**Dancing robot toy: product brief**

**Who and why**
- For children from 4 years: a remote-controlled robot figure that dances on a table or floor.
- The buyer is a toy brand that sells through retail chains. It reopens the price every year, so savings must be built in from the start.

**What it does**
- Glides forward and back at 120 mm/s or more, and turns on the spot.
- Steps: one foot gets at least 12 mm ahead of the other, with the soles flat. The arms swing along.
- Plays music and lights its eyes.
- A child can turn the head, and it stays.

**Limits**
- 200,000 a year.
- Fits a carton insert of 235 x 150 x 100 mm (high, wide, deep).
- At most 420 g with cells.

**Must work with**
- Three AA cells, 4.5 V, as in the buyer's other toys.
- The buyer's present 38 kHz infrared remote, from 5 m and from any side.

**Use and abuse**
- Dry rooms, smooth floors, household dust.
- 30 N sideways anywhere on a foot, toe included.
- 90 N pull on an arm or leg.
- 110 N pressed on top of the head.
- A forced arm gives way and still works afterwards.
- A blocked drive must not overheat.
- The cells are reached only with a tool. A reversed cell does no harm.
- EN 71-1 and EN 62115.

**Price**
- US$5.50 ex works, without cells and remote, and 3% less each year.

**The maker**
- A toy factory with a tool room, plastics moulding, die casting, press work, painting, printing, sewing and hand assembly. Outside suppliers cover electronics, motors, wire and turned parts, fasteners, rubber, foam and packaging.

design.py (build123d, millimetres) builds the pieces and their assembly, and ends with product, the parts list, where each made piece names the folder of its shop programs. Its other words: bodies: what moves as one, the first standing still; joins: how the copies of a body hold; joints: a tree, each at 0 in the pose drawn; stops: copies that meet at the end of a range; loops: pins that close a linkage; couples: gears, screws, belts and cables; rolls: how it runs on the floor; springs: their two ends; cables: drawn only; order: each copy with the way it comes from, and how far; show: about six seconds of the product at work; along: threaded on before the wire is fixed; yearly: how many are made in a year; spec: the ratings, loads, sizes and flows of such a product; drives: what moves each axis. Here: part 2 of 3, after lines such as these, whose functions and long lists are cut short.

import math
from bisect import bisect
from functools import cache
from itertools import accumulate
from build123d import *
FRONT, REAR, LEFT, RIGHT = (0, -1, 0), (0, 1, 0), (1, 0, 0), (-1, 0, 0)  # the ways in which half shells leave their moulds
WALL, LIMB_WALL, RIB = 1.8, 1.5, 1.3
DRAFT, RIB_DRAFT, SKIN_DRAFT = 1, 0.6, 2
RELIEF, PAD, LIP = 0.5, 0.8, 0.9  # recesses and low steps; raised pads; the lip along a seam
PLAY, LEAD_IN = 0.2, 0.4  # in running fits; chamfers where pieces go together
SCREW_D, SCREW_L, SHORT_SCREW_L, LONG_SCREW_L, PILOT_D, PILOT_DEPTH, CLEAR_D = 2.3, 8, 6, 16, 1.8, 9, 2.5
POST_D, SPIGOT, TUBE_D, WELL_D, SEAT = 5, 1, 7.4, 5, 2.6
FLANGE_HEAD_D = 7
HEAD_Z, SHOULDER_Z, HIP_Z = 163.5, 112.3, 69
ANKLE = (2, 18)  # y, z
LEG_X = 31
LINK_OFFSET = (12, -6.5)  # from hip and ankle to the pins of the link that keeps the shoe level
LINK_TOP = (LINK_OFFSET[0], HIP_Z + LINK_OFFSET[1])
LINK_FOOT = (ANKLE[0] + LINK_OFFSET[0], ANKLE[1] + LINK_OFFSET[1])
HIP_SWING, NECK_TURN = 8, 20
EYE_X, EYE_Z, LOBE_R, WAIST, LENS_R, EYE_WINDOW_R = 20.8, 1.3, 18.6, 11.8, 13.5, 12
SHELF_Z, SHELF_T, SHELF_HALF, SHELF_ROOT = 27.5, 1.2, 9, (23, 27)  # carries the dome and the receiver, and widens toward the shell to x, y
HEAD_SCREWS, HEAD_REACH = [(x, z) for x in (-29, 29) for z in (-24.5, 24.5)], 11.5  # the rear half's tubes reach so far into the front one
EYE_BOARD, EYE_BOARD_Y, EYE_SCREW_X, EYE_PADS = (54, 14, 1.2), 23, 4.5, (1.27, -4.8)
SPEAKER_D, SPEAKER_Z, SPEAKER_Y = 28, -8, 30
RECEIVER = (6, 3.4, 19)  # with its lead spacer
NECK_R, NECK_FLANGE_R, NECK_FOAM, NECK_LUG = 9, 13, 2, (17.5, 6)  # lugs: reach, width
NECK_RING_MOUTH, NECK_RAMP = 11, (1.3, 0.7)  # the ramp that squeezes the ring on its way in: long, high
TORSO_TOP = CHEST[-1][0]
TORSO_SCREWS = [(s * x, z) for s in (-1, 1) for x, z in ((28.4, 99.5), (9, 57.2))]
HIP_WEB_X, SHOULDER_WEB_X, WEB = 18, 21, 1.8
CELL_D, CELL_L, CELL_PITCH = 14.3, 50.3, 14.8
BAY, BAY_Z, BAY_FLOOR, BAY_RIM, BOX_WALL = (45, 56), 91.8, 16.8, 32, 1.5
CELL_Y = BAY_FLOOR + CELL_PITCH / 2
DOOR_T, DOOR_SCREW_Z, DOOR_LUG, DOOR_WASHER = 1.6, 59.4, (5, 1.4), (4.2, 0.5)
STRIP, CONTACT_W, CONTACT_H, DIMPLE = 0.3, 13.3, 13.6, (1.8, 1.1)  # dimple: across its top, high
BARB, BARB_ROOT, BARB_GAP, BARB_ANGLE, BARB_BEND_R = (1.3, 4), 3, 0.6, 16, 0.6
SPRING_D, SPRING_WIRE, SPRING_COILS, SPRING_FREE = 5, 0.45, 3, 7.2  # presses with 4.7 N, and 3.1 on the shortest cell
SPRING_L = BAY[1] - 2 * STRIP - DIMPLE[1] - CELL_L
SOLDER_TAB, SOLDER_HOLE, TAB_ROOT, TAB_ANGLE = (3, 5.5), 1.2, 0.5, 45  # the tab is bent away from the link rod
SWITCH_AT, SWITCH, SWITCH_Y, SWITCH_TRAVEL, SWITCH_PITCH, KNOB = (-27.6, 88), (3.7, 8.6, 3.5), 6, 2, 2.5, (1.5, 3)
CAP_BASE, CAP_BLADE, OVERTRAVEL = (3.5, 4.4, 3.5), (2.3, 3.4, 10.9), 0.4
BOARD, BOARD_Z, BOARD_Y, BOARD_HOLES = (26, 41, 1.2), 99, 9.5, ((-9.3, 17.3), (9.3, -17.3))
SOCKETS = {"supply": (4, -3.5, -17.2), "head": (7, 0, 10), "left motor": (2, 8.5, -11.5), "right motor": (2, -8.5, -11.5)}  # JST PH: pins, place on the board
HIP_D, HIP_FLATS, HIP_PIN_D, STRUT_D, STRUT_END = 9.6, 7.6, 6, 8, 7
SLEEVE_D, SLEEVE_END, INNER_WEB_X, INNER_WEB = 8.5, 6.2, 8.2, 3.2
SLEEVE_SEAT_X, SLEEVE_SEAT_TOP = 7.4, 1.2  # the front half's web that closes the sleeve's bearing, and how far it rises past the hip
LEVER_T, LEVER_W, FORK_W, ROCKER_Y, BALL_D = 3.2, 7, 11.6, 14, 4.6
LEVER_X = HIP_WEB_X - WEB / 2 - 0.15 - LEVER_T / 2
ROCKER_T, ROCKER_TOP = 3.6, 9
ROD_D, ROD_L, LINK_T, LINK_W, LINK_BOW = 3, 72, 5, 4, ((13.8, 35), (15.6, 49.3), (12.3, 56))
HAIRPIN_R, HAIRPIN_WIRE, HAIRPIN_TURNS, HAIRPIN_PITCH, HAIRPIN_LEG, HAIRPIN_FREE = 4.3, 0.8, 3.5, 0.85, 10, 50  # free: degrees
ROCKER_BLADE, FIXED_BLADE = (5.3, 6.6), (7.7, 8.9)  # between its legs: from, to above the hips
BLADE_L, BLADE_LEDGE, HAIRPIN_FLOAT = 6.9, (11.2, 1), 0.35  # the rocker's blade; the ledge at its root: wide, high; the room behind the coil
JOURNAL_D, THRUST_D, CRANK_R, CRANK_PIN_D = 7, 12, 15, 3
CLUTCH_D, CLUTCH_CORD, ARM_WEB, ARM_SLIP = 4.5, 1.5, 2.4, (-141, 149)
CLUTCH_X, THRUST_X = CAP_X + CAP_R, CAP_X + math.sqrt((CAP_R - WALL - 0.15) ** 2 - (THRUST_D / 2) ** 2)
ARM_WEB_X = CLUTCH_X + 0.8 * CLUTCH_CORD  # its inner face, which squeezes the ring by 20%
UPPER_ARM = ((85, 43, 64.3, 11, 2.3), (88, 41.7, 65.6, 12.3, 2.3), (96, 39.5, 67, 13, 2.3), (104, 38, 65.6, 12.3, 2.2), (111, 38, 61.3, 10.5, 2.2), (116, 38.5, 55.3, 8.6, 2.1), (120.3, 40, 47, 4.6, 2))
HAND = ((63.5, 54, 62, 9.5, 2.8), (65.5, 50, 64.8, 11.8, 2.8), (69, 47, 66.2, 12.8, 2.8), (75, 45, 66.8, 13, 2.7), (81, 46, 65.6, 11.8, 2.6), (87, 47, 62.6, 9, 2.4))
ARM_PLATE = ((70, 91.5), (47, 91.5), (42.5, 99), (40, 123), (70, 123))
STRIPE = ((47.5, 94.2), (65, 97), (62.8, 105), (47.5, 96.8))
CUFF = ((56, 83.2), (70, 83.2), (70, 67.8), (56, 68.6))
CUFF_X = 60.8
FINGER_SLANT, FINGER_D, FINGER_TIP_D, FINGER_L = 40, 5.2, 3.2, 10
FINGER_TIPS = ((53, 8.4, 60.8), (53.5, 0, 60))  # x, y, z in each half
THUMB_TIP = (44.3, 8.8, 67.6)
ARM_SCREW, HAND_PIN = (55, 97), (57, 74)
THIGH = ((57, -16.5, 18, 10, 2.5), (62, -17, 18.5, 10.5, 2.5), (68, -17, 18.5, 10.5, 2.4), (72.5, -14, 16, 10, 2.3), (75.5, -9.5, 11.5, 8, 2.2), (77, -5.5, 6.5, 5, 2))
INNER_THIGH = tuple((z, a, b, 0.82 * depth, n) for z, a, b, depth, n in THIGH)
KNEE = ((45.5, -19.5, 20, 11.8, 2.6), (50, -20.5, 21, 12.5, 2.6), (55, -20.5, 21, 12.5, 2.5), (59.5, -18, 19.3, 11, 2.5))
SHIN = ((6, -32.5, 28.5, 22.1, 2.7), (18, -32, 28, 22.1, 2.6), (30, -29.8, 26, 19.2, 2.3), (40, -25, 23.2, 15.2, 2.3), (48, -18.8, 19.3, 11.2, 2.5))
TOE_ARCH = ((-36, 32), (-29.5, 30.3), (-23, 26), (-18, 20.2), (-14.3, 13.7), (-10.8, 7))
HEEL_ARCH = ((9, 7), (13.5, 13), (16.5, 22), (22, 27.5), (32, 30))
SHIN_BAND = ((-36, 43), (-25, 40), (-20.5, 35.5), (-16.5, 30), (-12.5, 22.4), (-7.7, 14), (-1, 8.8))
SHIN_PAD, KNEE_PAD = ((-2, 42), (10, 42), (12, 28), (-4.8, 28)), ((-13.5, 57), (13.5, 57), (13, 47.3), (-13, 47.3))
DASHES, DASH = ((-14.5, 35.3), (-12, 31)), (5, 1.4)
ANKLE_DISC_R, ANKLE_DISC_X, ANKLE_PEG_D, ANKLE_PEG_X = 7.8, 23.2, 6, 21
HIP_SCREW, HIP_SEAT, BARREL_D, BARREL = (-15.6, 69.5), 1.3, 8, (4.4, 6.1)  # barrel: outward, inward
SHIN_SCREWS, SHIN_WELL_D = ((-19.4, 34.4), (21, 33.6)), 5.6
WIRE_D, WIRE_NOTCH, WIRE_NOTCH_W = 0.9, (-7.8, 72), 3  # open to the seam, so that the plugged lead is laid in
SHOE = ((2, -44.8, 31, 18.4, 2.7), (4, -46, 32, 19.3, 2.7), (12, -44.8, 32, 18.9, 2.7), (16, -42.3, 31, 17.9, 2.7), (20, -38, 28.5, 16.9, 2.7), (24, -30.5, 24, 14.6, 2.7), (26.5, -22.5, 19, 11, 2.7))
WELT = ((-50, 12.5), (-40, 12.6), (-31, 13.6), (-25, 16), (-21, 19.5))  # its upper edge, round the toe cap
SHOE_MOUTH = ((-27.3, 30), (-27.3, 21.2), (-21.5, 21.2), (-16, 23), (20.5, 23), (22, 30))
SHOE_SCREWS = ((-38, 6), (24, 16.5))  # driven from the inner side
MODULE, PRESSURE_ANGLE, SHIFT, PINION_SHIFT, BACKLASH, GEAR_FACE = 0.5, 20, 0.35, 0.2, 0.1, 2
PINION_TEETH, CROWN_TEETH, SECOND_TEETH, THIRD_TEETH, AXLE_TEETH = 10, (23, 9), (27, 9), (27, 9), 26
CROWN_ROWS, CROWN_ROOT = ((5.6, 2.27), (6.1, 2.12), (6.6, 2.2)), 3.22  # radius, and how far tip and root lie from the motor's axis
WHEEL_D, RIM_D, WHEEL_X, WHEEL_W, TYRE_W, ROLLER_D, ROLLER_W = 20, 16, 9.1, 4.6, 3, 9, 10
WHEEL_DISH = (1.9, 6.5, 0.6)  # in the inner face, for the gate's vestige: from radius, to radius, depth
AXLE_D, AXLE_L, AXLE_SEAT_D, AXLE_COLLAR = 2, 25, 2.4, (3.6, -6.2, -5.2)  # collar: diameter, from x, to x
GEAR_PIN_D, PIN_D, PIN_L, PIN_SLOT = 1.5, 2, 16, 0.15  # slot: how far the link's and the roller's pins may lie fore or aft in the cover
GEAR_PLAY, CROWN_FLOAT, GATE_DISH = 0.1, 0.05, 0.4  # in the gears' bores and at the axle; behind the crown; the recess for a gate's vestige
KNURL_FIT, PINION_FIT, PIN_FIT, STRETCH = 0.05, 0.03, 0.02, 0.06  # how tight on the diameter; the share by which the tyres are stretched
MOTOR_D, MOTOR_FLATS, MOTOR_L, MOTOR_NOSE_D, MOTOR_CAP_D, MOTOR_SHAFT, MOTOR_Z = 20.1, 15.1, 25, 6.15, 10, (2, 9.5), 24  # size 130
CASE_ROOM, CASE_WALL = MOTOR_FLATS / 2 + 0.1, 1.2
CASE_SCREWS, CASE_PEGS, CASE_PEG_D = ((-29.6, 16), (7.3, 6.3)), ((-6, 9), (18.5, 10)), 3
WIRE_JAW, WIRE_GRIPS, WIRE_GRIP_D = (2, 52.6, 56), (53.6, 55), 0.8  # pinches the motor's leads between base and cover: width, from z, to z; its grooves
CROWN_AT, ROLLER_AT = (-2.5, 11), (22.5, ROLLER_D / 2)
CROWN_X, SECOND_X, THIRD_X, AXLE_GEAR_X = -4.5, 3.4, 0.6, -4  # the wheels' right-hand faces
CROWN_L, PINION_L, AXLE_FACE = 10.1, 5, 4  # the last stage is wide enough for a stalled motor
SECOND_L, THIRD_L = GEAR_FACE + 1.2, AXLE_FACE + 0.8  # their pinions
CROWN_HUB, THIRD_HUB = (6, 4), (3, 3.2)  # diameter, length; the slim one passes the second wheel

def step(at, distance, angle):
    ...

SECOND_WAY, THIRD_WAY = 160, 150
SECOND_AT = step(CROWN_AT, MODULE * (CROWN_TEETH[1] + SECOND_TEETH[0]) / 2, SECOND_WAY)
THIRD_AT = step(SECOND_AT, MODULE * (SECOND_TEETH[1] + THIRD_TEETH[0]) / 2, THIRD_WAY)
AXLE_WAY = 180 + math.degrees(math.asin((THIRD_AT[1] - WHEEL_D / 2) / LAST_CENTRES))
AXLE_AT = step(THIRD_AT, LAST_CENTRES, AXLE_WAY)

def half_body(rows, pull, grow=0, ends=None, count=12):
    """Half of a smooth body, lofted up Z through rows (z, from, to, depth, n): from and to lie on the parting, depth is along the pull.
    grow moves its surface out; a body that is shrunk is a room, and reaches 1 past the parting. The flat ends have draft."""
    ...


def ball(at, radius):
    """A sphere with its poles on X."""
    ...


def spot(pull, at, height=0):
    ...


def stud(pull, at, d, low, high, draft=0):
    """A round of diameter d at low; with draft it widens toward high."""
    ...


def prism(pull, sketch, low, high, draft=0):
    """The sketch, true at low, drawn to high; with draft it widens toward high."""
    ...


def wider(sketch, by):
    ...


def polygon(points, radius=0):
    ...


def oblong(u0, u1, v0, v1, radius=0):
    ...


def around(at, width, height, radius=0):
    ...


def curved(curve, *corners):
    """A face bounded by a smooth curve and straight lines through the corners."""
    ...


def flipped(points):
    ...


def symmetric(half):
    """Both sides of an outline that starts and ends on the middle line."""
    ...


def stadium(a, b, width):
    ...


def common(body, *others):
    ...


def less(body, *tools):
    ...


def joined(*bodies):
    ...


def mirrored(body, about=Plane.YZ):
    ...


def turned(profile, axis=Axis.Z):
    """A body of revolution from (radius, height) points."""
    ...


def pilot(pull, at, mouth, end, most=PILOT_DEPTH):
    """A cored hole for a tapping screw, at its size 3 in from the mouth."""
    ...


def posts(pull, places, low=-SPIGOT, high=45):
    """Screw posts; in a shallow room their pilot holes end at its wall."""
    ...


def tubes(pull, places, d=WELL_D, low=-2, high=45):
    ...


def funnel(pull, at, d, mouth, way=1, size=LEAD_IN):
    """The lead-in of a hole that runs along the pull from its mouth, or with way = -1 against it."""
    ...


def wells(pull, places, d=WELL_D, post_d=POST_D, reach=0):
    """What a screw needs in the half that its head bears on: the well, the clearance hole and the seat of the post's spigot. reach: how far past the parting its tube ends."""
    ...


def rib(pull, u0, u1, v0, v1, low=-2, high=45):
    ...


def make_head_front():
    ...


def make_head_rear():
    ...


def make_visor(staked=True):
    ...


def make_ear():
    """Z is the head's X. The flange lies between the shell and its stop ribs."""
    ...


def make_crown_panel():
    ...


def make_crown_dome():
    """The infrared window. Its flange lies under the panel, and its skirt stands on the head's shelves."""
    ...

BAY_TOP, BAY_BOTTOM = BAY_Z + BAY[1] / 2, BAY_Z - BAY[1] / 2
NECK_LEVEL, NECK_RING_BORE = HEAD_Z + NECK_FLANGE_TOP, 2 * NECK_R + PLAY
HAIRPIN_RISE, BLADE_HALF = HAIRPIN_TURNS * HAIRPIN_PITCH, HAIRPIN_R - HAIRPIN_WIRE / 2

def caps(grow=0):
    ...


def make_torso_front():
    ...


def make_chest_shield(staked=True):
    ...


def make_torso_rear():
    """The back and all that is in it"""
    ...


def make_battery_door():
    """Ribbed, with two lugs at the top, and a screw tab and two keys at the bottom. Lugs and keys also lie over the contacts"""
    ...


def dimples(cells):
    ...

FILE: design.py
def bent_strip(root, length, angle, way=1):
    """The section of a tongue of this flat length that leaves the plate at root, along Y or against it, and is bent up."""
    centre, straight = (root, STRIP + BARB_BEND_R), length - math.radians(angle) * (BARB_BEND_R + STRIP / 2)
    with BuildSketch() as section:
        with BuildLine():
            ends = []
            for radius in (BARB_BEND_R, BARB_BEND_R + STRIP):
                knee = step(centre, radius, 270 + way * angle)
                ThreePointArc(step(centre, radius, 270), step(centre, radius, 270 + way * angle / 2), knee)
                ends.append(step(knee, way * straight, way * angle))
                Line(knee, ends[-1])
            Line(*ends)
            Line((root, 0), (root, STRIP))
        make_face()
    return section.sketch


def contact(cells, tab):
    """A plate that lies on the bay's end wall. A dimple meets a cell's pip or centres a spring, and a barb at each edge bites into the T-ribs. Y points to the door."""
    half = (CONTACT_W + (cells - 1) * CELL_PITCH) / 2
    top, height = DIMPLE[0] / 2, DIMPLE[1]
    with BuildPart() as plate:
        with BuildSketch():
            add(oblong(-half, half, 0, CONTACT_H, 0.5))
            if tab:
                add(oblong(-SOLDER_TAB[0] / 2, SOLDER_TAB[0] / 2, -TAB_ROOT, 1))
            for s in (-1, 1):
                add(oblong(s * (half - BARB[0] - BARB_GAP), s * half, BARB_ROOT - 0.5, BARB_ROOT + BARB[1] + BARB_GAP), mode=Mode.SUBTRACT)
                add(oblong(s * (half - BARB[0]), s * half, BARB_ROOT - 1, BARB_ROOT))
        extrude(amount=STRIP)
        for level, mode in ((STRIP, Mode.ADD), (0, Mode.SUBTRACT)):
            with Locations(*((*at, level) for at in dimples(cells))):
                Cone(top + height, top, height, align=(Align.CENTER, Align.CENTER, Align.MIN), mode=mode)
        for s in (-1, 1):
            extrude(Plane.YZ.offset(s * (half - BARB[0] / 2)) * bent_strip(BARB_ROOT, BARB[1], BARB_ANGLE), amount=BARB[0] / 2, both=True)
        if tab:
            extrude(Plane.YZ * bent_strip(-TAB_ROOT, SOLDER_TAB[1] - TAB_ROOT, TAB_ANGLE, -1), amount=SOLDER_TAB[0] / 2, both=True)
            with Locations(Location((0, *solder_hole()), (-TAB_ANGLE, 0, 0))):
                Cylinder(SOLDER_HOLE / 2, 1, mode=Mode.SUBTRACT)
    return plate.part


def solder_hole():
    """Y and Z of the hole in the bent tab."""
    radius = BARB_BEND_R + STRIP / 2
    knee = step((-TAB_ROOT, STRIP + BARB_BEND_R), radius, 270 - TAB_ANGLE)
    return step(knee, SOLDER_TAB[1] - TAB_ROOT - SOLDER_HOLE - math.radians(TAB_ANGLE) * radius, 180 - TAB_ANGLE)


def make_bridge_contact():
    return contact(2, tab=False)


def make_terminal_contact():
    return contact(1, tab=True)


def flat_ring(outer, inner, height):
    with BuildPart() as ring:
        with BuildSketch():
            Circle(outer / 2)
            Circle(inner / 2, mode=Mode.SUBTRACT)
        extrude(amount=height)
    return ring.part


def make_cell_spring():
    """Drawn as the room that its coils take"""
    return flat_ring(SPRING_D, SPRING_D - 2 * SPRING_WIRE, SPRING_L)


def make_neck_ring():
    """Foam, at its free thickness: it holds the head with about 50 mN m. It is open at one side, and is pushed sideways onto the neck."""
    with BuildPart() as ring:
        with BuildSketch():
            Circle(NECK_FLANGE_R)
            Circle(NECK_RING_BORE / 2, mode=Mode.SUBTRACT)
            add(neck_ring_mouth(), mode=Mode.SUBTRACT)
        extrude(amount=NECK_FOAM)
    return ring.part


def neck_ring_mouth():
    half, throat = NECK_RING_MOUTH / 2, 8.5
    return polygon(((0, -half), (throat, -half), (throat + 10, -half - 10), (throat + 10, half + 10), (throat, half), (0, half)))


def make_switch_cap():
    """Its base is wider than the window, so it can't be pulled out."""
    with BuildPart() as cap:
        for (width, length, height), taper in ((CAP_BASE, DRAFT), (CAP_BLADE, RIB_DRAFT)):
            with BuildSketch():
                Rectangle(width, length)
            extrude(amount=height, taper=taper)
        chamfer(cap.faces().sort_by(Axis.Z)[-1].edges(), 0.4)
        Box(KNOB[0] - 0.05, KNOB[0] - 0.05, 2 * KNOB[1] - 0.2, mode=Mode.SUBTRACT)
    return cap.part


def bare_board(size, holes):
    with BuildPart() as board:
        with BuildSketch():
            RectangleRounded(size[0], size[1], 1)
            with Locations(*holes):
                Circle(CLEAR_D / 2 + 0.1, mode=Mode.SUBTRACT)
        extrude(amount=size[2])
    return board.part


def make_main_board():
    return bare_board(BOARD, BOARD_HOLES)


def make_eye_board():
    return bare_board(EYE_BOARD, [(-EYE_SCREW_X, 0), (EYE_SCREW_X, 0)])


# Linkage

def hip_key(grow=0):
    with BuildSketch() as key:
        Circle(HIP_D / 2 + grow)
        Rectangle(HIP_FLATS + 2 * grow, 20, mode=Mode.INTERSECT)
    return key.sketch


@cache
def make_left_hip_lever():
    """Keyed on the hip's journal, with a sleeve that runs in the inner web. Its upright arm swings the shoulder crank, and its fork holds a ball of the rocker."""
    reach, faces = SHOULDER_Z - CRANK_R - HIP_Z, (LEVER_X - LEVER_T / 2, LEVER_X + LEVER_T / 2)
    with BuildSketch() as outline:
        Circle(HIP_D / 2 + 2.5)
        add(stadium((0, 0), (0, reach + 1.5), LEVER_W))
        add(oblong(-ROCKER_Y - 3.2, 0, -FORK_W / 2, FORK_W / 2, 2))
        add(stadium((0, reach - 0.7), (0, reach + 1.5), CRANK_PIN_D + PLAY), mode=Mode.SUBTRACT)
        add(stadium((-ROCKER_Y + 0.6, 0), (-ROCKER_Y - 6, 0), BALL_D + PLAY), mode=Mode.SUBTRACT)
        add(polygon(((-ROCKER_Y - 2.4, BALL_D / 2), (-ROCKER_Y - 3.6, BALL_D / 2 + 0.9), (-ROCKER_Y - 3.6, -BALL_D / 2 - 0.9), (-ROCKER_Y - 2.4, -BALL_D / 2))), mode=Mode.SUBTRACT)
    with BuildPart() as lever:
        add([prism(LEFT, outline.sketch, *faces), stud(LEFT, (0, 0), HIP_D + 3, faces[0] - 1.6, faces[0]), stud(LEFT, (0, 0), SLEEVE_D, SLEEVE_END + 2, faces[0], RIB_DRAFT),
             stud(LEFT, (0, 0), SLEEVE_D, SLEEVE_END + 2, SLEEVE_END, -RIB_DRAFT)])
        add([prism(LEFT, hip_key(0.05), faces[1] + 1, faces[0], -RIB_DRAFT), stud(LEFT, (0, 0), HIP_PIN_D + 0.15, faces[0] + 1, SLEEVE_END - 1, -RIB_DRAFT)], mode=Mode.SUBTRACT)
        add(prism(LEFT, oblong(-2 * ROCKER_Y, -HIP_D / 2 - 3, -FORK_W, FORK_W), faces[1] - 0.3, faces[1] + 1), mode=Mode.SUBTRACT)  # the fork clears the web's draft
    return lever.part


def make_right_hip_lever():
    return mirrored(make_left_hip_lever())


def make_rocker():
    """As one leg goes forward it sends the other back, and so keeps the torso upright. Its arms bridge the sleeves' seats, and its blade lies between the hairpin's legs.
    The ledge at the blade's root keeps the hairpin's front leg on the fixed blade."""
    inner, outer, bridge, hub = SLEEVE_SEAT_X - 1.7, SLEEVE_SEAT_X + 1.7, SLEEVE_SEAT_TOP + 1.6, 4.6
    side = ((0, ROCKER_TOP), (10, ROCKER_TOP), (LEVER_X - 2.7, 6), (LEVER_X - 2.2, 1.8), (LEVER_X, 1.4), (LEVER_X, -1.4), (LEVER_X - 2, -1.8), (outer, -2.2), (outer, bridge - 1), (outer - 1, bridge),
            (inner + 1, bridge), (inner, bridge - 1), (inner, -1), (3.6, -hub), (0, -hub))
    with BuildPart() as rocker:
        with BuildSketch():
            add(polygon(symmetric(side)))
            Circle((POST_D + PLAY) / 2, mode=Mode.SUBTRACT)
        extrude(amount=ROCKER_T / 2, both=True)
        chamfer(rocker.edges().filter_by(GeomType.CIRCLE), LEAD_IN)
        add([ball((s * LEVER_X, 0, 0), BALL_D / 2) for s in (-1, 1)])
        with BuildSketch(Plane.XY.offset(-ROCKER_T / 2)):
            add(oblong(-BLADE_HALF, BLADE_HALF, *ROCKER_BLADE))
        extrude(amount=BLADE_L, dir=(0, 0, -1), taper=RIB_DRAFT)
        chamfer(rocker.faces().sort_by(Axis.Z)[0].edges().filter_by(Axis.Y), 0.8)
        with BuildSketch(Plane.XY.offset(-ROCKER_T / 2)):
            add(oblong(-BLADE_LEDGE[0] / 2, BLADE_LEDGE[0] / 2, *ROCKER_BLADE))
        extrude(amount=BLADE_LEDGE[1], dir=(0, 0, -1), taper=RIB_DRAFT)
        Box(2 * LEVER_X + 2, 30, 20, mode=Mode.INTERSECT)
    return rocker.part


def make_centring_spring():
    """The hairpin, as it sits on the two blades."""
    with BuildPart() as spring:
        with BuildLine() as path:
            coil = Helix(HAIRPIN_PITCH, HAIRPIN_RISE, HAIRPIN_R, mode=Mode.PRIVATE).rotate(Axis.Z, 180)
            Line(coil @ 0 - (coil % 0) * HAIRPIN_LEG, coil @ 0)
            add(coil)
            Line(coil @ 1, coil @ 1 + (coil % 1) * HAIRPIN_LEG)
        with BuildSketch(Plane(coil @ 0 - (coil % 0) * HAIRPIN_LEG, z_dir=coil % 0)):
            Circle(HAIRPIN_WIRE / 2)
        sweep(path=path.wire())
    return spring.part


def make_shoulder_crank():
    """Runs in the torso's web and cap, and its pin lies in the hip lever's slot. The O-ring on its neck presses the arm's web against its head,
    and a pull on the arm goes through its thrust collar into the cap's dome."""
    plate = (LEVER_X + LEVER_T / 2 + 0.4, SHOULDER_WEB_X - WEB / 2 - 0.2)
    collar, head = SHOULDER_WEB_X + WEB / 2 + 0.2, ARM_WEB_X + ARM_WEB + 0.06
    with BuildPart() as crank:
        add([stud(LEFT, (0, 0), JOURNAL_D, plate[0], CLUTCH_X), stud(LEFT, (0, 0), 10, *plate), stud(LEFT, (0, 0), 10, collar, collar + 1.5)])
        add([stud(LEFT, (0, 0), THRUST_D, THRUST_X - 1.6, THRUST_X), stud(LEFT, (0, 0), THRUST_D, THRUST_X, THRUST_X + 1.1, -64)])
        add(prism(LEFT, stadium((0, 0), (0, -CRANK_R), 5), *plate))
        add(stud(LEFT, (0, -CRANK_R), CRANK_PIN_D, LEVER_X - LEVER_T / 2 - 0.3, plate[0]))
        add([stud(LEFT, (0, 0), CLUTCH_D, CLUTCH_X, head), stud(LEFT, (0, 0), JOURNAL_D, head, head + 1.5)])
        for pull in (FRONT, REAR):  # cored out between the journals
            add([prism(pull, oblong(a, b, -1.7, 1.7, 1), 0.8, 7, DRAFT) for a, b in ((plate[0] + 0.9, collar), (collar + 2, 33), (34.5, THRUST_X + 1.7))], mode=Mode.SUBTRACT)
    return crank.part


def make_leg_link():
    """Bowed to pass behind the motor, and grooved on both sides to even its walls."""
    path = [LINK_FOOT, *LINK_BOW, LINK_TOP]
    groove = [Vector(LINK_FOOT) + Vector(0, 4), *map(Vector, LINK_BOW), Vector(LINK_TOP) + (Vector(LINK_BOW[-1]) - Vector(LINK_TOP)).normalized() * 4.2]
    with BuildPart() as link:
        with BuildSketch():
            add([stadium(a, b, LINK_W) for a, b in zip(path, path[1:])])
            for at, pin in ((LINK_FOOT, PIN_D), (LINK_TOP, ROD_D)):
                with Locations(at):
                    Circle(pin / 2 + 1.4)
                    Circle((pin + PLAY) / 2, mode=Mode.SUBTRACT)
        extrude(amount=LINK_T / 2, both=True)
        for s in (-1, 1):
            with BuildSketch(Plane.XY.offset(s * LINK_T / 2)):
                add([stadium(tuple(a)[:2], tuple(b)[:2], 1.5) for a, b in zip(groove, groove[1:])])
            extrude(amount=LINK_T / 3, both=True, mode=Mode.SUBTRACT)
    return link.part


def pin(d, length):
    with BuildPart() as body:
        Cylinder(d / 2, length, align=(Align.CENTER, Align.CENTER, Align.MIN))
        chamfer(body.edges().filter_by(GeomType.CIRCLE), 0.2)
    return body.part


def make_link_rod():
    return pin(ROD_D, ROD_L)


# Arms

FINGER_WAY = Vector(-math.sin(math.radians(FINGER_SLANT)), 0, -math.cos(math.radians(FINGER_SLANT)))


def finger(pull, x, depth, z):
    """A tapered finger with a round tip, pointing down and in."""
    with BuildPart() as body:
        with BuildSketch(Plane.XZ):
            with BuildLine():
                side = Line((FINGER_D / 2, -FINGER_L), (FINGER_TIP_D / 2, 0))
                tip = TangentArc(side @ 1, (0.3, FINGER_TIP_D / 2 - 0.2), tangent=side % 1)
                Polyline(tip @ 1, (0, (tip @ 1).Y), (0, -FINGER_L), side @ 0)
            make_face()
        revolve(axis=Axis.Z)
    return body.part.moved(Plane(spot(pull, (x, z), depth), x_dir=-Vector(pull), z_dir=FINGER_WAY).location)


def arm_socket():
    """The arm's opening round the shoulder cap."""
    return caps(0.4)[1]


def arm_half(pull, inside, tips):
    side, clear = prism(pull, oblong(30, 80, 50, 90), 0, 20), JOURNAL_D / 2 + 0.3
    with BuildPart() as room:
        add([half_body(UPPER_ARM, pull, -LIMB_WALL), half_body(HAND, pull, -LIMB_WALL, (-LIMB_WALL, 1.5))])
        add([rib(pull, ARM_WEB_X + 0.04, ARM_WEB_X + ARM_WEB, SHOULDER_Z - 7, 125, high=15), *inside], mode=Mode.SUBTRACT)
        add([rib(pull, ARM_WEB_X + 1, 70, SHOULDER_Z + s * clear, SHOULDER_Z + s * (clear + height), high=15) for s, height in ((-1, RIB + 0.2), (1, 8))], mode=Mode.SUBTRACT)  # tie the web to the outer wall
    with BuildPart() as half:
        add([half_body(UPPER_ARM, pull), half_body(HAND, pull)])
        add(common(half_body(UPPER_ARM, pull, RELIEF, (0, -0.5)), prism(pull, polygon(ARM_PLATE, 2), -1, 20)))
        add(common(half_body(HAND, pull, RELIEF + PAD), prism(pull, polygon([(max(x, CUFF_X), z) for x, z in CUFF], 1.5), -1, 20)))
        add([common(finger(pull, *tip), side) for tip in tips])
        add(room.part, mode=Mode.SUBTRACT)
        add([arm_socket(), stud(LEFT, (0, SHOULDER_Z), CLUTCH_D + PLAY, ARM_WEB_X - 1, ARM_WEB_X + ARM_WEB + 1)], mode=Mode.SUBTRACT)
    return half.part


@cache
def make_left_arm_front():
    stripe = common(half_body(UPPER_ARM, FRONT, RELIEF + PAD), prism(FRONT, polygon(STRIPE, 1.1), 2, 20))
    with BuildPart() as front:
        add(arm_half(FRONT, posts(FRONT, [ARM_SCREW, HAND_PIN], -2), [*FINGER_TIPS, THUMB_TIP]))
        add([less(stripe, half_body(UPPER_ARM, FRONT, -RELIEF)), *posts(FRONT, [ARM_SCREW], high=0)])
    return front.part


@cache
def make_left_arm_rear():
    with BuildPart() as rear:
        add(arm_half(REAR, [*tubes(REAR, [ARM_SCREW]), stud(REAR, HAND_PIN, 3.2, -2, 20, RIB_DRAFT)], FINGER_TIPS))
        add(stud(REAR, HAND_PIN, PILOT_D - PLAY, -3, 0))
        add(wells(REAR, [ARM_SCREW]), mode=Mode.SUBTRACT)
    return rear.part


def make_right_arm_front():
    return mirrored(make_left_arm_front())


def make_right_arm_rear():
    return mirrored(make_left_arm_rear())


# Legs

HIP_SHOULDER = LEG_X - HIP_WEB_X - WEB / 2 - 0.15  # where the hip's boss bears on the torso's web


def leg_bodies(pull, grow=0):
    """Shin, knee and thigh. Shrunk, they run into one another and open at the bottom."""
    thigh = THIGH if pull == LEFT else INNER_THIGH
    ends = ((2, grow), (1.5, grow), (2, grow)) if grow < 0 else (None, None, None)
    return [half_body(rows, pull, grow, end) for rows, end in zip((SHIN, KNEE, thigh), ends)]


def leg_arches(pull):
    """The cut-outs over toe and heel."""
    with BuildPart() as tool:
        for height, inward, lift in ((-2, 0, 0), (26, 0.4, 0.45)):  # for draft
            toe, heel = ([(y + way * inward, z + lift) for y, z in arch] for arch, way in ((TOE_ARCH, 1), (HEEL_ARCH, -1)))
            with BuildSketch(Plane.YZ.offset(height * pull[0])) as outline:
                with BuildLine():
                    Spline(*toe)
                    Line(toe[-1], heel[0])
                    Spline(*heel)
                    Polyline(heel[-1], (heel[-1][0], 0), (toe[0][0], 0), toe[0])
                make_face()
                fillet([v for v in outline.vertices() if abs(v.Y - heel[0][1]) < 0.1], 2.5)
        loft(ruled=True)
    return tool.part


def leg_half(pull, outside, inside):
    band = curved(SHIN_BAND, (SHIN_BAND[-1][0] + 3, 3), (SHIN_BAND[0][0], 3))
    disc = stud(pull, ANKLE, 2 * ANKLE_DISC_R, ANKLE_DISC_X, 17, 12)
    socket = stud(pull, ANKLE, ANKLE_PEG_D + 3, ANKLE_PEG_X - 2.3, 25, DRAFT)
    link_guide = rib(pull, LINK_BOW[1][0] - 4.5, 25, 53, 53 + RIB, low=LINK_T / 2 + 0.3, high=15)
    chevron = polygon([(ANKLE[0] + u, ANKLE[1] + v) for u, v in ((-5.3, -5), (1, 1.5), (3.2, 1), (3.2, -6.3), (2, -6.6), (2, -0.2), (1.4, -0.1), (-4.4, -5.9))])
    with BuildPart() as room:
        add(leg_bodies(pull, -LIMB_WALL))
        add([socket, link_guide, *inside], mode=Mode.SUBTRACT)
    with BuildPart() as half:
        add(leg_bodies(pull))
        add(common(half_body(SHIN, pull, PAD, (-0.2, 0)), prism(pull, band, -1, 30)))
        add([disc, *outside])
        add(room.part, mode=Mode.SUBTRACT)
        add([leg_arches(pull), stud(pull, ANKLE, ANKLE_PEG_D + PLAY, 15, ANKLE_PEG_X + PLAY), prism(pull, chevron, ANKLE_DISC_X - 0.3, 25)], mode=Mode.SUBTRACT)
    return half.part


def hip_scoop(grow=0):
    """The hollow that lets a driver reach the hip screw."""
    return stud(LEFT, HIP_SCREW, BARREL_D + 0.6 + 2 * grow, BARREL[0] - grow, 15, 24)


@cache
def make_left_leg_outer():
    pads = [common(half_body(rows, LEFT, PAD), prism(LEFT, polygon(points, 2), 3, 30)) for rows, points in ((SHIN, SHIN_PAD), (KNEE, KNEE_PAD))]
    barrel = stud(LEFT, HIP_SCREW, BARREL_D, 0, BARREL[0], -DRAFT)
    rod_stop = stud(LEFT, LINK_TOP, ROD_D + 2, ROD_L / 2 - LEG_X + 0.1, 12, DRAFT)
    strut_socket = less(stud(LEFT, (0, HIP_Z), STRUT_D + 2.8, STRUT_END - 2.4, 12, DRAFT), stud(LEFT, (0, HIP_Z), STRUT_D + 0.3, 3, 13, -RIB_DRAFT))
    dashes = [less(prism(LEFT, stadium(step(at, DASH[0] / 2 - 0.7, 15), step(at, DASH[0] / 2 - 0.7, 195), DASH[1]), 8, 30), half_body(SHIN, LEFT, -0.4)) for at in DASHES]
    with BuildPart() as outer:
        add(leg_half(LEFT, [*pads, barrel], [*posts(LEFT, SHIN_SCREWS, -2), stud(LEFT, HIP_SCREW, BARREL_D - 0.6, -2, 8, DRAFT), hip_scoop(RIB), rod_stop, strut_socket]))
        add(posts(LEFT, SHIN_SCREWS, high=0))
        add([hip_scoop(), stud(LEFT, HIP_SCREW, WELL_D + 0.2, HIP_SEAT, 6), stud(LEFT, HIP_SCREW, CLEAR_D, -1, 6), *dashes], mode=Mode.SUBTRACT)
    return outer.part


def rod_slot():
    """Lets the leg swing past the link rod, which stops it at both ends."""
    radius, angle = math.hypot(*LINK_OFFSET), math.degrees(math.atan2(LINK_OFFSET[1], LINK_OFFSET[0]))
    swing = HIP_SWING - math.degrees(0.47 / radius)
    return prism(RIGHT, stadium(*(step((0, HIP_Z), radius, angle + s * swing) for s in (-1, 1)), ROD_D + 1), -1, 10)


def wire_notch():
    return prism(RIGHT, stadium(WIRE_NOTCH, step(WIRE_NOTCH, 7, 110), WIRE_NOTCH_W), -1, 10, DRAFT)


@cache
def make_left_leg_inner():
    """The hip's journal, key and pin stand on a hollow strut that crosses the leg into the outer half."""
    hip = (0, HIP_Z)
    lever, key_end, pin_end = LEG_X - LEVER_X - LEVER_T / 2, LEG_X - LEVER_X + LEVER_T / 2, LEG_X - SLEEVE_END - PLAY
    barrel = stud(RIGHT, HIP_SCREW, BARREL_D, 0, BARREL[1], -DRAFT)
    with BuildPart() as inner:
        add(leg_half(RIGHT, [barrel, stud(RIGHT, hip, HIP_D + 2.2, HIP_SHOULDER, 4, DRAFT)], [*tubes(RIGHT, SHIN_SCREWS[:1], SHIN_WELL_D), *tubes(RIGHT, SHIN_SCREWS[1:]), stud(RIGHT, HIP_SCREW, BARREL_D - 0.6, -2, 12, DRAFT)]))
        add([stud(RIGHT, hip, STRUT_D, -STRUT_END, HIP_SHOULDER - 1, RIB_DRAFT), stud(RIGHT, hip, HIP_D, HIP_SHOULDER, lever, -RIB_DRAFT)])
        add([prism(RIGHT, hip_key(-0.04).moved(Location(hip)), lever, key_end, -RIB_DRAFT), stud(RIGHT, hip, HIP_PIN_D, key_end, pin_end, -RIB_DRAFT)])
        for end in (0, -1):
            chamfer(inner.faces().sort_by(Axis.X)[end].edges(), 0.4)
        add([*wells(RIGHT, SHIN_SCREWS[:1], SHIN_WELL_D), *wells(RIGHT, SHIN_SCREWS[1:]), rod_slot(), wire_notch()], mode=Mode.SUBTRACT)
        add([pilot(RIGHT, HIP_SCREW, 0, BARREL[1] - 0.9), pilot(RIGHT, hip, pin_end, 0), stud(RIGHT, hip, 4.4, lever - 0.5, -STRUT_END - 1, RIB_DRAFT)], mode=Mode.SUBTRACT)
    return inner.part


def make_right_leg_outer():
    return mirrored(make_left_leg_outer())


def make_right_leg_inner():
    return mirrored(make_left_leg_inner())


# Shoes, and their gearboxes, which are the same for both feet

CASE_X = CASE_ROOM + CASE_WALL


def shoe_openings(pull):
    """The mouth under the shin, and the windows in the sole for gearbox and wheels."""
    return [prism(pull, polygon(SHOE_MOUTH, 1), -2, 25, DRAFT), prism(pull, oblong(-28.5, ROLLER_AT[0] + ROLLER_D / 2 + 0.4, -1, 3.95), -2, CASE_X + 0.3),
            prism(pull, around((AXLE_AT[0], 1.5), 17.4, 4.6), WHEEL_X + WHEEL_W + 0.6, -2, RIB_DRAFT)]


def shoe_half(pull, inside):
    sockets = [less(stud(pull, at, CASE_PEG_D + 2.5, CASE_X + 0.05, 25, RIB_DRAFT), stud(pull, at, CASE_PEG_D + 0.2, CASE_X - 1, 26, -RIB_DRAFT)) for at in CASE_PEGS]
    welt = common(half_body(SHOE, pull, 0.35, (-1.5, 0)), prism(pull, curved(WELT, (WELT[-1][0], 0), (WELT[0][0], 0)), -1, 25))
    with BuildPart() as half:
        add([half_body(SHOE, pull), welt, stud(pull, ANKLE, ANKLE_PEG_D, 14, ANKLE_PEG_X), stud(pull, ANKLE, ANKLE_PEG_D + 2.5, ANKLE_PEG_X - 2.5, 14, DRAFT)])
        chamfer(half.faces().sort_by(Axis((0, 0, 0), pull))[-1].edges(), 0.4)
        add(less(half_body(SHOE, pull, -LIMB_WALL), *sockets, *inside), mode=Mode.SUBTRACT)
        add([*shoe_openings(pull), stud(pull, ANKLE, 3, ANKLE_PEG_X - LIMB_WALL, 13, DRAFT)], mode=Mode.SUBTRACT)
    return half.part


@cache
def make_shoe_base():
    """The right shoe's outer half."""
    y, z = SHOE_SCREWS[0]
    with BuildPart() as base:
        add(shoe_half(RIGHT, [*posts(RIGHT, SHOE_SCREWS, -2), rib(RIGHT, y - 2, y + 2, z - 4, z - 1.4)]))
        add(posts(RIGHT, SHOE_SCREWS, high=0))
    return base.part


@cache
def make_shoe_cover():
    """The right shoe's inner half."""
    with BuildPart() as cover:
        add(shoe_half(LEFT, tubes(LEFT, SHOE_SCREWS)))
        add(wells(LEFT, SHOE_SCREWS), mode=Mode.SUBTRACT)
    return cover.part


def make_left_shoe_base():
    return mirrored(make_shoe_base())


def make_left_shoe_cover():
    return mirrored(make_shoe_cover())


def case_rooms(pull, grow=0, low=-1):
    """The gears' chamber and the motor's cradle; grown by the wall, the gearbox's outside."""
    rear, front = CROWN_AT[0] + MOTOR_D / 2 + 0.1, CROWN_AT[0] - MOTOR_D / 2 - 0.1
    chamber = polygon(((-24, 2.8), (rear, 2.8), (rear, MOTOR_Z - 1.4), (-22, MOTOR_Z - 1.4), (-27.7, 14), (-27.7, 6.5)))
    cradle = oblong(front, rear, MOTOR_Z - 0.1, MOTOR_Z + 6 + (-grow if grow else 30))
    high, draft = CASE_ROOM + grow, RIB_DRAFT if grow else -RIB_DRAFT
    return [*(prism(pull, wider(outline, grow - 0.1) if grow else outline, low, high, draft) for outline in (chamber, cradle)), stud(pull, THIRD_AT, 15 + 1.8 * grow, low, high, draft)]


def motor_seats():
    """For the nose and the end cap of a size 130 motor."""
    return [Solid.make_cylinder(d / 2 + 0.05, length, Plane((0, CROWN_AT[0], z))) for d, z, length in ((MOTOR_NOSE_D, MOTOR_Z - 3, 5), (MOTOR_CAP_D, MOTOR_Z + MOTOR_L - 1, 3))]

def case_half(pull, screw_bosses, faces, fit, floor):
    """faces: how far from the parting the bosses of the crown, second and third gear end. fit: how much wider than its pin a seat is. floor: where the seats end."""
    y, top = CROWN_AT[0], MOTOR_Z + MOTOR_L + 0.15
    jaw_w, jaw_low, jaw_top = WIRE_JAW
    tail = polygon(((6, 2.2), (ROLLER_AT[0] + 3.3, 2.2), (ROLLER_AT[0] + 3.3, 7), (20.5, 12.8), (16, 15.2), (6, 15.2)), 1)
    edge = ((9, MOTOR_Z), (9, MOTOR_Z + 6), (4, top - 6), (4, top + CASE_WALL), (jaw_w / 2 + 0.3, jaw_top + 0.2))
    tongue = polygon([(y + u, z) for u, z in (*edge, *flipped(edge[::-1]))])
    seats = [*((at, GEAR_PIN_D, face) for at, face in zip((CROWN_AT, SECOND_AT, THIRD_AT), faces)), (LINK_FOOT, PIN_D, LINK_T / 2 + PLAY), (ROLLER_AT, PIN_D, ROLLER_W / 2 + PLAY)]
    axle_face = PLAY - AXLE_COLLAR[1]
    with BuildPart() as half:
        add(case_rooms(pull, CASE_WALL, 0))
        add(case_rooms(pull), mode=Mode.SUBTRACT)
        add([prism(pull, plate, CASE_ROOM, CASE_X) for plate in (tail, tongue)])
        add(prism(pull, oblong(y - 3.9, y + 3.9, top, top + CASE_WALL - 0.1), 3.6, CASE_ROOM + 0.5, RIB_DRAFT))
        add(rib(pull, y - jaw_w / 2, y + jaw_w / 2, jaw_low, jaw_top, 0, CASE_ROOM + 0.5))
        add([stud(pull, at, d + 2.2, face, CASE_ROOM + 0.5, RIB_DRAFT) for at, d, face in (*seats, (AXLE_AT, AXLE_D, axle_face))])
        add([*screw_bosses, *(stud(pull, at, CASE_PEG_D, CASE_ROOM + 0.5, CASE_X + 2.5) for at in CASE_PEGS)])
        add([joined(stud(pull, at, d + fit, -1, floor), funnel(pull, at, d + fit, face)) for at, d, face in seats], mode=Mode.SUBTRACT)
        add([*motor_seats(), joined(stud(pull, AXLE_AT, AXLE_D + GEAR_PLAY, 0, 12), funnel(pull, AXLE_AT, AXLE_D + GEAR_PLAY, axle_face))], mode=Mode.SUBTRACT)
        add([stud(REAR, (0, z), WIRE_GRIP_D, y - jaw_w, y + jaw_w) for z in WIRE_GRIPS], mode=Mode.SUBTRACT)
    return half.part


@cache
def make_gearbox_base():
    """The pins are pressed in down to the floors of their seats, and stand straight for the cover."""
    faces = (CROWN_FLOAT - CROWN_X, SECOND_L - SECOND_X + PLAY, THIRD_L - THIRD_X + PLAY)
    with BuildPart() as base:
        add(case_half(RIGHT, [stud(RIGHT, at, POST_D, -SPIGOT, CASE_X, RIB_DRAFT) for at in CASE_SCREWS], faces, -PIN_FIT, PIN_L / 2))
        add([pilot(RIGHT, at, -SPIGOT, CASE_ROOM) for at in CASE_SCREWS], mode=Mode.SUBTRACT)
        add(common(less(joined(*tubes(LEFT, CASE_SCREWS)), *(stud(RIGHT, at, POST_D + 0.1, -3, 3) for at in CASE_SCREWS)), prism(LEFT, oblong(-40, 40, 0, 30), 0, 3)), mode=Mode.SUBTRACT)
    return base.part


@cache
def make_gearbox_cover():
    """The gears' pins locate it. The link's and the roller's pins, which are loaded upright, lie in level slots."""
    faces = [x + PLAY for x in (CROWN_X + CROWN_L, SECOND_X + GEAR_FACE, THIRD_X + GEAR_FACE + THIRD_HUB[1])]
    floor = PIN_L / 2 + 0.1
    with BuildPart() as cover:
        add(case_half(LEFT, [stud(LEFT, at, TUBE_D - 0.2, 0, CASE_X, RIB_DRAFT) for at in CASE_SCREWS], faces, GEAR_PLAY, floor))
        add([prism(LEFT, stadium((y - PIN_SLOT, z), (y + PIN_SLOT, z), PIN_D + GEAR_PLAY), 0, floor) for y, z in (LINK_FOOT, ROLLER_AT)], mode=Mode.SUBTRACT)
        add(wells(LEFT, CASE_SCREWS), mode=Mode.SUBTRACT)
    return cover.part


# Gears

def half_tooth(teeth, shift, radius):
    """Half the angle that an involute tooth fills at this radius."""
    alpha = math.radians(PRESSURE_ANGLE)
    roll = math.acos(min(MODULE * teeth / 2 * math.cos(alpha) / radius, 1))
    return (math.pi / 2 + 2 * shift * math.tan(alpha) - BACKLASH / 2 / MODULE) / teeth + math.tan(alpha) - alpha - math.tan(roll) + roll


def gear_outline(teeth):
    """Pinions are shifted out and their tips shortened; wheels are shifted in as far. A tooth points along X."""
    shift, addendum = (PINION_SHIFT, 1) if teeth == PINION_TEETH else (SHIFT, 0.9) if teeth < 17 else (-SHIFT, 1)
    pitch = MODULE * teeth / 2
    root, tip = pitch + MODULE * (shift - 1.2), pitch + MODULE * (shift + addendum)
    start = max(pitch * math.cos(math.radians(PRESSURE_ANGLE)), root)
    flank = [(r, math.degrees(half_tooth(teeth, shift, r))) for r in (start, (start + tip) / 2, tip)]
    with BuildSketch() as outline:
        with BuildLine() as line:
            edges = []
            for k in range(teeth):
                at = lambda r, angle: Vector(step((0, 0), r, 360 * k / teeth + angle))
                edges += [Edge.make_three_point_arc(*(at(r, s * a) for r, a in flank)) for s in (-1, 1)]
                edges += [Edge.make_line(at(tip, -flank[2][1]), at(tip, flank[2][1])), Edge.make_line(at(root, flank[0][1]), at(root, 360 / teeth - flank[0][1]))]
                edges += [Edge.make_line(at(root, s * flank[0][1]), at(start, s * flank[0][1])) for s in (-1, 1) if start > root]
            add(edges)
        make_face()
    return outline.sketch


def hub_bore(d, low, high, lead=0.3):
    """A bore along Z with a lead-in at its low end, where its pin or shaft enters."""
    return turned(((0, low - 0.1), (d / 2 + lead + 0.1, low - 0.1), (d / 2, low + lead), (d / 2, high + 0.1), (0, high + 0.1)))


def gate_dish(face, inner, outer):
    return turned(((inner, face + 0.1), (inner + 0.3, face - GATE_DISH), (outer - 0.3, face - GATE_DISH), (outer, face + 0.1)))


def make_motor_pinion():
    with BuildPart() as pinion:
        extrude(gear_outline(PINION_TEETH), amount=PINION_L, dir=(0, 0, 1))
        add(mirrored(hub_bore(MOTOR_SHAFT[0] - PINION_FIT, -PINION_L, 0), Plane.XY), mode=Mode.SUBTRACT)
    return pinion.part


def make_crown_gear():
    """A face gear: at each radius its tooth is that of the rack which meshes with the motor's pinion there."""
    teeth, axis = CROWN_TEETH[0], -CROWN_X
    root = axis - CROWN_ROOT
    with BuildPart() as tooth:
        for radius, tip in CROWN_ROWS:
            rolling = radius * PINION_TEETH / teeth
            slope = math.tan(math.acos(MODULE * PINION_TEETH / 2 * math.cos(math.radians(PRESSURE_ANGLE)) / rolling))
            half = math.pi * radius / teeth - rolling * half_tooth(PINION_TEETH, PINION_SHIFT, rolling) - BACKLASH / 2
            with BuildSketch(Plane.YZ.offset(radius)):
                add(polygon([(s * (half + slope * (axis - rolling - z)), z) for s, z in ((-1, root), (1, root), (1, axis - tip), (-1, axis - tip))]))
        loft(ruled=True)
    with BuildPart() as gear:
        Cylinder(CROWN_ROWS[-1][0] + 0.08, root, align=(Align.CENTER, Align.CENTER, Align.MIN))
        with PolarLocations(0, teeth, start_angle=90 + 180 / teeth):
            add(tooth.part)
        with BuildSketch():
            Circle(CROWN_HUB[0] / 2)
        extrude(amount=CROWN_HUB[1], taper=DRAFT)
        extrude(gear_outline(CROWN_TEETH[1]), amount=CROWN_L, dir=(0, 0, 1))
        add(hub_bore(GEAR_PIN_D + GEAR_PLAY, 0, CROWN_L), mode=Mode.SUBTRACT)
    return gear.part


def compound_gear(wheel, pinion, length, hub=None):
    with BuildPart() as gear:
        extrude(gear_outline(wheel), amount=GEAR_FACE, dir=(0, 0, 1))
        extrude(gear_outline(pinion), amount=length, dir=(0, 0, -1))
        if hub:
            with BuildSketch(Plane.XY.offset(GEAR_FACE)):
                Circle(hub[0] / 2)
            extrude(amount=hub[1], taper=RIB_DRAFT)
        else:
            add(gate_dish(GEAR_FACE, 2, 5), mode=Mode.SUBTRACT)
        add(hub_bore(GEAR_PIN_D + GEAR_PLAY, -length, 10), mode=Mode.SUBTRACT)
    return gear.part


def make_second_gear():
    return compound_gear(*SECOND_TEETH, SECOND_L)


def make_third_gear():
    return compound_gear(*THIRD_TEETH, THIRD_L, THIRD_HUB)


def make_axle_gear():
    """Passes free over the axle's thin end, and is pressed on until its hub meets the collar."""
    hub = AXLE_GEAR_X - AXLE_COLLAR[2]
    with BuildPart() as gear:
        extrude(gear_outline(AXLE_TEETH), amount=AXLE_FACE, dir=(0, 0, 1))
        with BuildSketch():
            Circle(2.6)
        extrude(amount=-hub, taper=DRAFT)
        add([hub_bore(AXLE_SEAT_D - KNURL_FIT, -hub, AXLE_FACE), gate_dish(AXLE_FACE, 2.2, 4.8)], mode=Mode.SUBTRACT)
    return gear.part


def axle_profile():
    """Radius and height, from the right-hand end."""
    r, seat, collar, end, face = AXLE_D / 2, AXLE_SEAT_D / 2, AXLE_COLLAR[0] / 2, AXLE_L / 2, AXLE_GEAR_X + AXLE_FACE
    steps = ((0, -end), (r - 0.2, -end), (r, 0.2 - end), (r, AXLE_COLLAR[1]), (collar, AXLE_COLLAR[1]), (collar, AXLE_COLLAR[2]), (seat, AXLE_COLLAR[2]), (seat, face - 0.3), (r, face + 0.2),
             (r, end - 0.2), (r - 0.2, end), (0, end))
    return [(radius, x + end) for radius, x in steps]


def make_axle():
    """Knurled under its gear and its wheels, and drawn plain"""
    return turned(axle_profile())


def make_wheel():
    """The tyre lies between two flanges. The bore is blind, so the wheel stops on the axle's end, clear of the gearbox. A dish in the inner face takes the gate's vestige."""
    bore, rim, flange, depth = (AXLE_D - KNURL_FIT) / 2, RIM_D / 2, (WHEEL_W - TYRE_W) / 2, AXLE_L / 2 - WHEEL_X
    inner, outer, sunk = WHEEL_DISH
    dish, web = ((inner, 0), (inner + 0.3, sunk), (outer - 0.3, sunk), (outer, 0)), sunk + RIB
    return turned(((bore + 0.3, 0), *dish, (rim + 0.8, 0), (rim + 0.8, flange), (rim, flange), (rim, WHEEL_W - flange), (rim + 0.6, WHEEL_W - flange), (rim + 0.6, WHEEL_W - 0.5), (rim + 0.1, WHEEL_W),
                   (rim - RIB, WHEEL_W), (rim - RIB - 0.1, web), (2.6, web), (2.5, WHEEL_W), (0, WHEEL_W), (0, depth), (bore, depth), (bore, 0.3)))


def make_tyre():
    with BuildPart() as tyre:
        Cylinder(WHEEL_D / 2, TYRE_W, align=(Align.CENTER, Align.CENTER, Align.MIN))
        fillet(tyre.edges().filter_by(GeomType.CIRCLE), 0.6)
        Cylinder(RIM_D / 2 * (1 - STRETCH), 20, mode=Mode.SUBTRACT)
    return tyre.part


def make_roller():
    bore, r, w = (PIN_D + PLAY) / 2, ROLLER_D / 2, ROLLER_W / 2
    return turned(((bore, -w), (r - 0.6, -w), (r - 0.1, 0.5 - w), (r, 0), (r - 0.1, w - 0.5), (r - 0.6, w), (bore, w)))


# Bought parts

def tapping_screw(length, head_d=4.4):
    """Pan head with a cross recess; a wide head has its washer pressed on."""
    r = SCREW_D / 2
    flange = [(head_d / 2, 0), (head_d / 2, 0.6), (2.2, 0.6)] if head_d > 4.4 else [(2.2, 0)]
    with BuildPart() as screw:
        add(turned(((0, -length), (0.25, -length), (r, 1.84 - length), (r, 0), *flange, (2.2, 1.1), (1.45, 1.9), (0, 1.9))))
        with Locations((0, 0, 1.9)):
            Box(2.4, 0.55, 2, mode=Mode.SUBTRACT)
            Box(0.55, 2.4, 2, mode=Mode.SUBTRACT)
    return screw.part


def make_motor():
    """Size 130; the shaft leaves the front face along +Z. The capacitor across its tabs isn't drawn"""
    with BuildPart() as motor:
        with BuildSketch():
            Circle(MOTOR_D / 2)
            Rectangle(MOTOR_FLATS, MOTOR_D, mode=Mode.INTERSECT)
        extrude(amount=-MOTOR_L)
        Cylinder(MOTOR_NOSE_D / 2, 3.4)
        with Locations((0, 0, -MOTOR_L)):
            Cylinder(MOTOR_CAP_D / 2, 4.6)
            with Locations((0, -7), (0, 7)):
                Box(2, 0.4, 5)  # solder tabs
        Cylinder(MOTOR_SHAFT[0] / 2 + 0.03, 2 * MOTOR_L, mode=Mode.SUBTRACT)
        with Locations((0, 0, -MOTOR_L / 2)):
            Cylinder(6.4, 15, mode=Mode.SUBTRACT)
    return motor.part


def make_motor_rotor():
    r, end = MOTOR_SHAFT[0] / 2, MOTOR_SHAFT[1]
    return turned(((0, 0.2 - MOTOR_L), (r, 0.2 - MOTOR_L), (r, -19.9), (6, -19.9), (6, -5.1), (r, -5.1), (r, end - 0.2), (r - 0.2, end), (0, end)))


def make_speaker():
    r = SPEAKER_D / 2
    return turned(((0, -0.8), (r - 1.5, -0.3), (r - 1.5, 0), (r, 0), (r, -2.2), (r - 3, -2.6), (7, -3.4), (7, -5.6), (0, -5.6)))


def make_receiver():
    with BuildPart() as receiver:
        Box(*RECEIVER, align=(Align.CENTER, Align.CENTER, Align.MIN))
        with Locations((0, -RECEIVER[1] / 2, RECEIVER[2] - 2.4)):
            Sphere(1.9)
        with GridLocations(2.54, 0, 3, 1):
            Box(0.5, 0.4, 4, align=(Align.CENTER, Align.CENTER, Align.MAX))
    return receiver.part


def make_led():
    with BuildPart() as led:
        Cylinder(2.9, 1, align=(Align.CENTER, Align.CENTER, Align.MIN))
        Cylinder(2.5, 6.1, align=(Align.CENTER, Align.CENTER, Align.MIN))
        with Locations((0, 0, 6.1)):
            Sphere(2.5)
    return led.part


def make_switch():
    with BuildPart() as switch:
        Box(*SWITCH, align=(Align.CENTER, Align.CENTER, Align.MIN))
        with GridLocations(0, SWITCH_PITCH, 1, 3):
            Box(0.4, 0.6, 3, align=(Align.CENTER, Align.CENTER, Align.MAX))
        with Locations((0, 0, SWITCH[2] - 1)):
            Box(2.5, 3 + SWITCH_TRAVEL, 1.1, mode=Mode.SUBTRACT)
            Box(KNOB[0] + 0.1, KNOB[0] + 0.1 + SWITCH_TRAVEL, 2, align=(Align.CENTER, Align.CENTER, Align.MIN), mode=Mode.SUBTRACT)
    return switch.part


def make_switch_slider():
    with BuildPart() as slider:
        Box(2.4, 3, 1)
        Box(KNOB[0], KNOB[0], KNOB[1] + 1, align=(Align.CENTER, Align.CENTER, Align.MIN))
    return slider.part


def plugged_socket(pins):
    """JST PH, 2 mm pitch: the upright header and its keyed plug, drawn as one"""
    with BuildPart() as socket:
        Box(2 * pins + 1.9, 4.5, 6, align=(Align.CENTER, Align.CENTER, Align.MIN))
        Box(2 * pins + 0.6, 3.2, 8, align=(Align.CENTER, Align.CENTER, Align.MIN))
    return socket.part


def make_cell():
    r = CELL_D / 2
    return turned(((0, 0), (r - 0.4, 0), (r, 0.5), (r, CELL_L - 1.7), (r - 0.4, CELL_L - 1.2), (2.55, CELL_L - 1.2), (2.55, CELL_L), (0, CELL_L)))


def make_clutch_ring():
    with BuildPart() as ring:
        Torus((CLUTCH_D + CLUTCH_CORD) / 2, CLUTCH_CORD / 2)
    return ring.part


def make_door_washer():
    """The screw cuts its way through this washer once, and then stays in the door. Its bore, 1.9 when new, is drawn at the thread's size"""
    return flat_ring(DOOR_WASHER[0], SCREW_D, DOOR_WASHER[1])


# Places

SIDES = {"left": 1, "right": -1}  # a piece's first copies are the left ones
X_AXIS, Y_AXIS, UP = [1, 0, 0], [0, 1, 0], [0, 0, 1]
HEAD = Location((0, 0, HEAD_Z))
MAIN_BOARD = Plane.XZ.location * Location((0, BOARD_Z, -BOARD_Y))
SWITCH_PLACE = Plane((SWITCH_AT[0], SWITCH_Y, SWITCH_AT[1]), x_dir=RIGHT, z_dir=REAR).location
RECEIVER_Z = HEAD_Z + SHELF_Z - 2.5
MOTOR_TOP = MOTOR_Z + MOTOR_L


def facing(pull, at, height=0, x=0):
    """A place whose Z is the pull."""
    return Plane(spot(pull, at, height) + Vector(x, 0, 0), z_dir=pull).location


def across(x, at, turn=0):
    """A place whose Z is the product's X."""
    return Plane.YZ.location * Location((*at, x), (0, 0, turn))


def meshing(teeth, turn, way, other_teeth):
    """How far to turn the gear that lies that way from a given one, so that their teeth interlock."""
    return way + 180 - (180 - teeth * (way - turn)) / other_teeth


SECOND_TURN = meshing(CROWN_TEETH[1], 0, SECOND_WAY, SECOND_TEETH[0])
THIRD_TURN = meshing(SECOND_TEETH[1], SECOND_TURN, THIRD_WAY, THIRD_TEETH[0])
AXLE_TURN = meshing(THIRD_TEETH[1], THIRD_TURN, AXLE_WAY, AXLE_TEETH)

if __name__ == "__main__":
    feet = [s * LEG_X for s in SIDES.values()]
    sides = list(SIDES.values())
    wheels = [facing(pull, AXLE_AT, WHEEL_X, x) for x in feet for pull in (LEFT, RIGHT)]
    cells = [Location((k * CELL_PITCH, CELL_Y, BAY_Z - way * (BAY[1] / 2 - STRIP)), (90 - 90 * way, 0, 0)) for k, way in ((-1, 1), (0, -1), (1, 1))]
    ear, led, cell, spring, crank, clutch, link = make_ear(), make_led(), make_cell(), make_cell_spring(), make_shoulder_crank(), make_clutch_ring(), make_leg_link()
    bridge, terminal, motor, rotor, pinion = make_bridge_contact(), make_terminal_contact(), make_motor(), make_motor_rotor(), make_motor_pinion()
    crown, second, third, axle_gear, axle = make_crown_gear(), make_second_gear(), make_third_gear(), make_axle_gear(), make_axle()
    wheel, tyre, roller, gear_pin, plain_pin = make_wheel(), make_tyre(), make_roller(), pin(GEAR_PIN_D, PIN_L), pin(PIN_D, PIN_L)
    screw, short_screw, flange_screw = tapping_screw(SCREW_L), tapping_screw(SHORT_SCREW_L), tapping_screw(SCREW_L, FLANGE_HEAD_D)
    long_screw, small_socket = tapping_screw(LONG_SCREW_L), plugged_socket(2)
    assembly = Compound(children=[
        Location() * make_torso_rear(),  # Torso rear-1
        Location() * make_torso_front(),  # Torso front-1
        Location() * make_chest_shield(),  # Chest shield-1
        *[facing(REAR, at, SEAT) * long_screw for at in TORSO_SCREWS],  # Torso screw
        Location() * make_battery_door(),  # Battery door-1
        facing(REAR, (0, DOOR_SCREW_Z), BAY_RIM + DOOR_T) * screw,  # Door screw-1
        facing(REAR, (0, DOOR_SCREW_Z), BAY_RIM - DOOR_WASHER[1] - PLAY) * make_door_washer(),  # Door washer-1
        *[place * Location((0, 0, SPRING_L)) * cell for place in cells],  # Cell
        *[place * spring for place in cells],  # Cell spring
        *[Location((-way * CELL_PITCH / 2, BAY_FLOOR, end), (0, 90 - 90 * way, 0)) * bridge for end, way in ((BAY_BOTTOM, 1), (BAY_TOP, -1))],  # Bridge contact
        *[Location((way * CELL_PITCH, BAY_FLOOR, end), (0, 90 - 90 * way, 0)) * terminal for end, way in ((BAY_BOTTOM, 1), (BAY_TOP, -1))],  # Terminal contact
        SWITCH_PLACE * make_switch(),  # Power switch-1
        SWITCH_PLACE * Location((0, SWITCH_TRAVEL / 2, SWITCH[2] - 1)) * make_switch_slider(),  # Switch slider-1
        SWITCH_PLACE * Location((0, SWITCH_TRAVEL / 2, SWITCH[2] + 0.1)) * make_switch_cap(),  # Switch cap-1
        MAIN_BOARD * make_main_board(),  # Main board-1
        *[MAIN_BOARD * Location((*at, BOARD[2])) * short_screw for at in BOARD_HOLES],  # Board screw
        MAIN_BOARD * Location((*SOCKETS["supply"][1:], BOARD[2])) * plugged_socket(SOCKETS["supply"][0]),  # Supply socket-1
        MAIN_BOARD * Location((*SOCKETS["head"][1:], BOARD[2])) * plugged_socket(SOCKETS["head"][0]),  # Head socket-1
        MAIN_BOARD * Location((*SOCKETS["left motor"][1:], BOARD[2])) * small_socket,  # Left motor socket-1
        MAIN_BOARD * Location((*SOCKETS["right motor"][1:], BOARD[2])) * small_socket,  # Right motor socket-1
        HEAD * make_head_rear(),  # Head rear-1
        HEAD * make_head_front(),  # Head front-1
        HEAD * make_visor(),  # Visor-1
        *[HEAD * facing(pull, (0, 0)) * ear for pull in (LEFT, RIGHT)],  # Ear
        HEAD * make_crown_panel(),  # Crown panel-1
        HEAD * make_crown_dome(),  # Crown dome-1
        *[HEAD * facing(REAR, at, SEAT - HEAD_REACH) * screw for at in HEAD_SCREWS],  # Head screw
        HEAD * facing(REAR, (0, SPEAKER_Z), SPEAKER_Y) * make_speaker(),  # Speaker-1
        Location((0, 0, RECEIVER_Z)) * make_receiver(),  # Infrared receiver-1
        HEAD * Plane.XZ.location * Location((0, EYE_Z, EYE_BOARD_Y - EYE_BOARD[2])) * make_eye_board(),  # Eye board-1
        *[HEAD * facing(FRONT, (s * EYE_X, EYE_Z), EYE_BOARD_Y) * led for s in sides],  # Eye LED
        *[HEAD * facing(REAR, (s * EYE_SCREW_X, EYE_Z), EYE_BOARD[2] - EYE_BOARD_Y) * short_screw for s in sides],  # Eye screw
        Location((0, 0, (NECK_LEVEL + TORSO_TOP - WALL - NECK_FOAM) / 2)) * make_neck_ring(),  # Neck ring-1
        Location() * make_left_arm_front(),  # Left arm front-1
        Location() * make_left_arm_rear(),  # Left arm rear-1
        Location() * make_right_arm_front(),  # Right arm front-1
        Location() * make_right_arm_rear(),  # Right arm rear-1
        *[facing(REAR, (s * ARM_SCREW[0], ARM_SCREW[1]), SEAT) * screw for s in sides],  # Arm screw
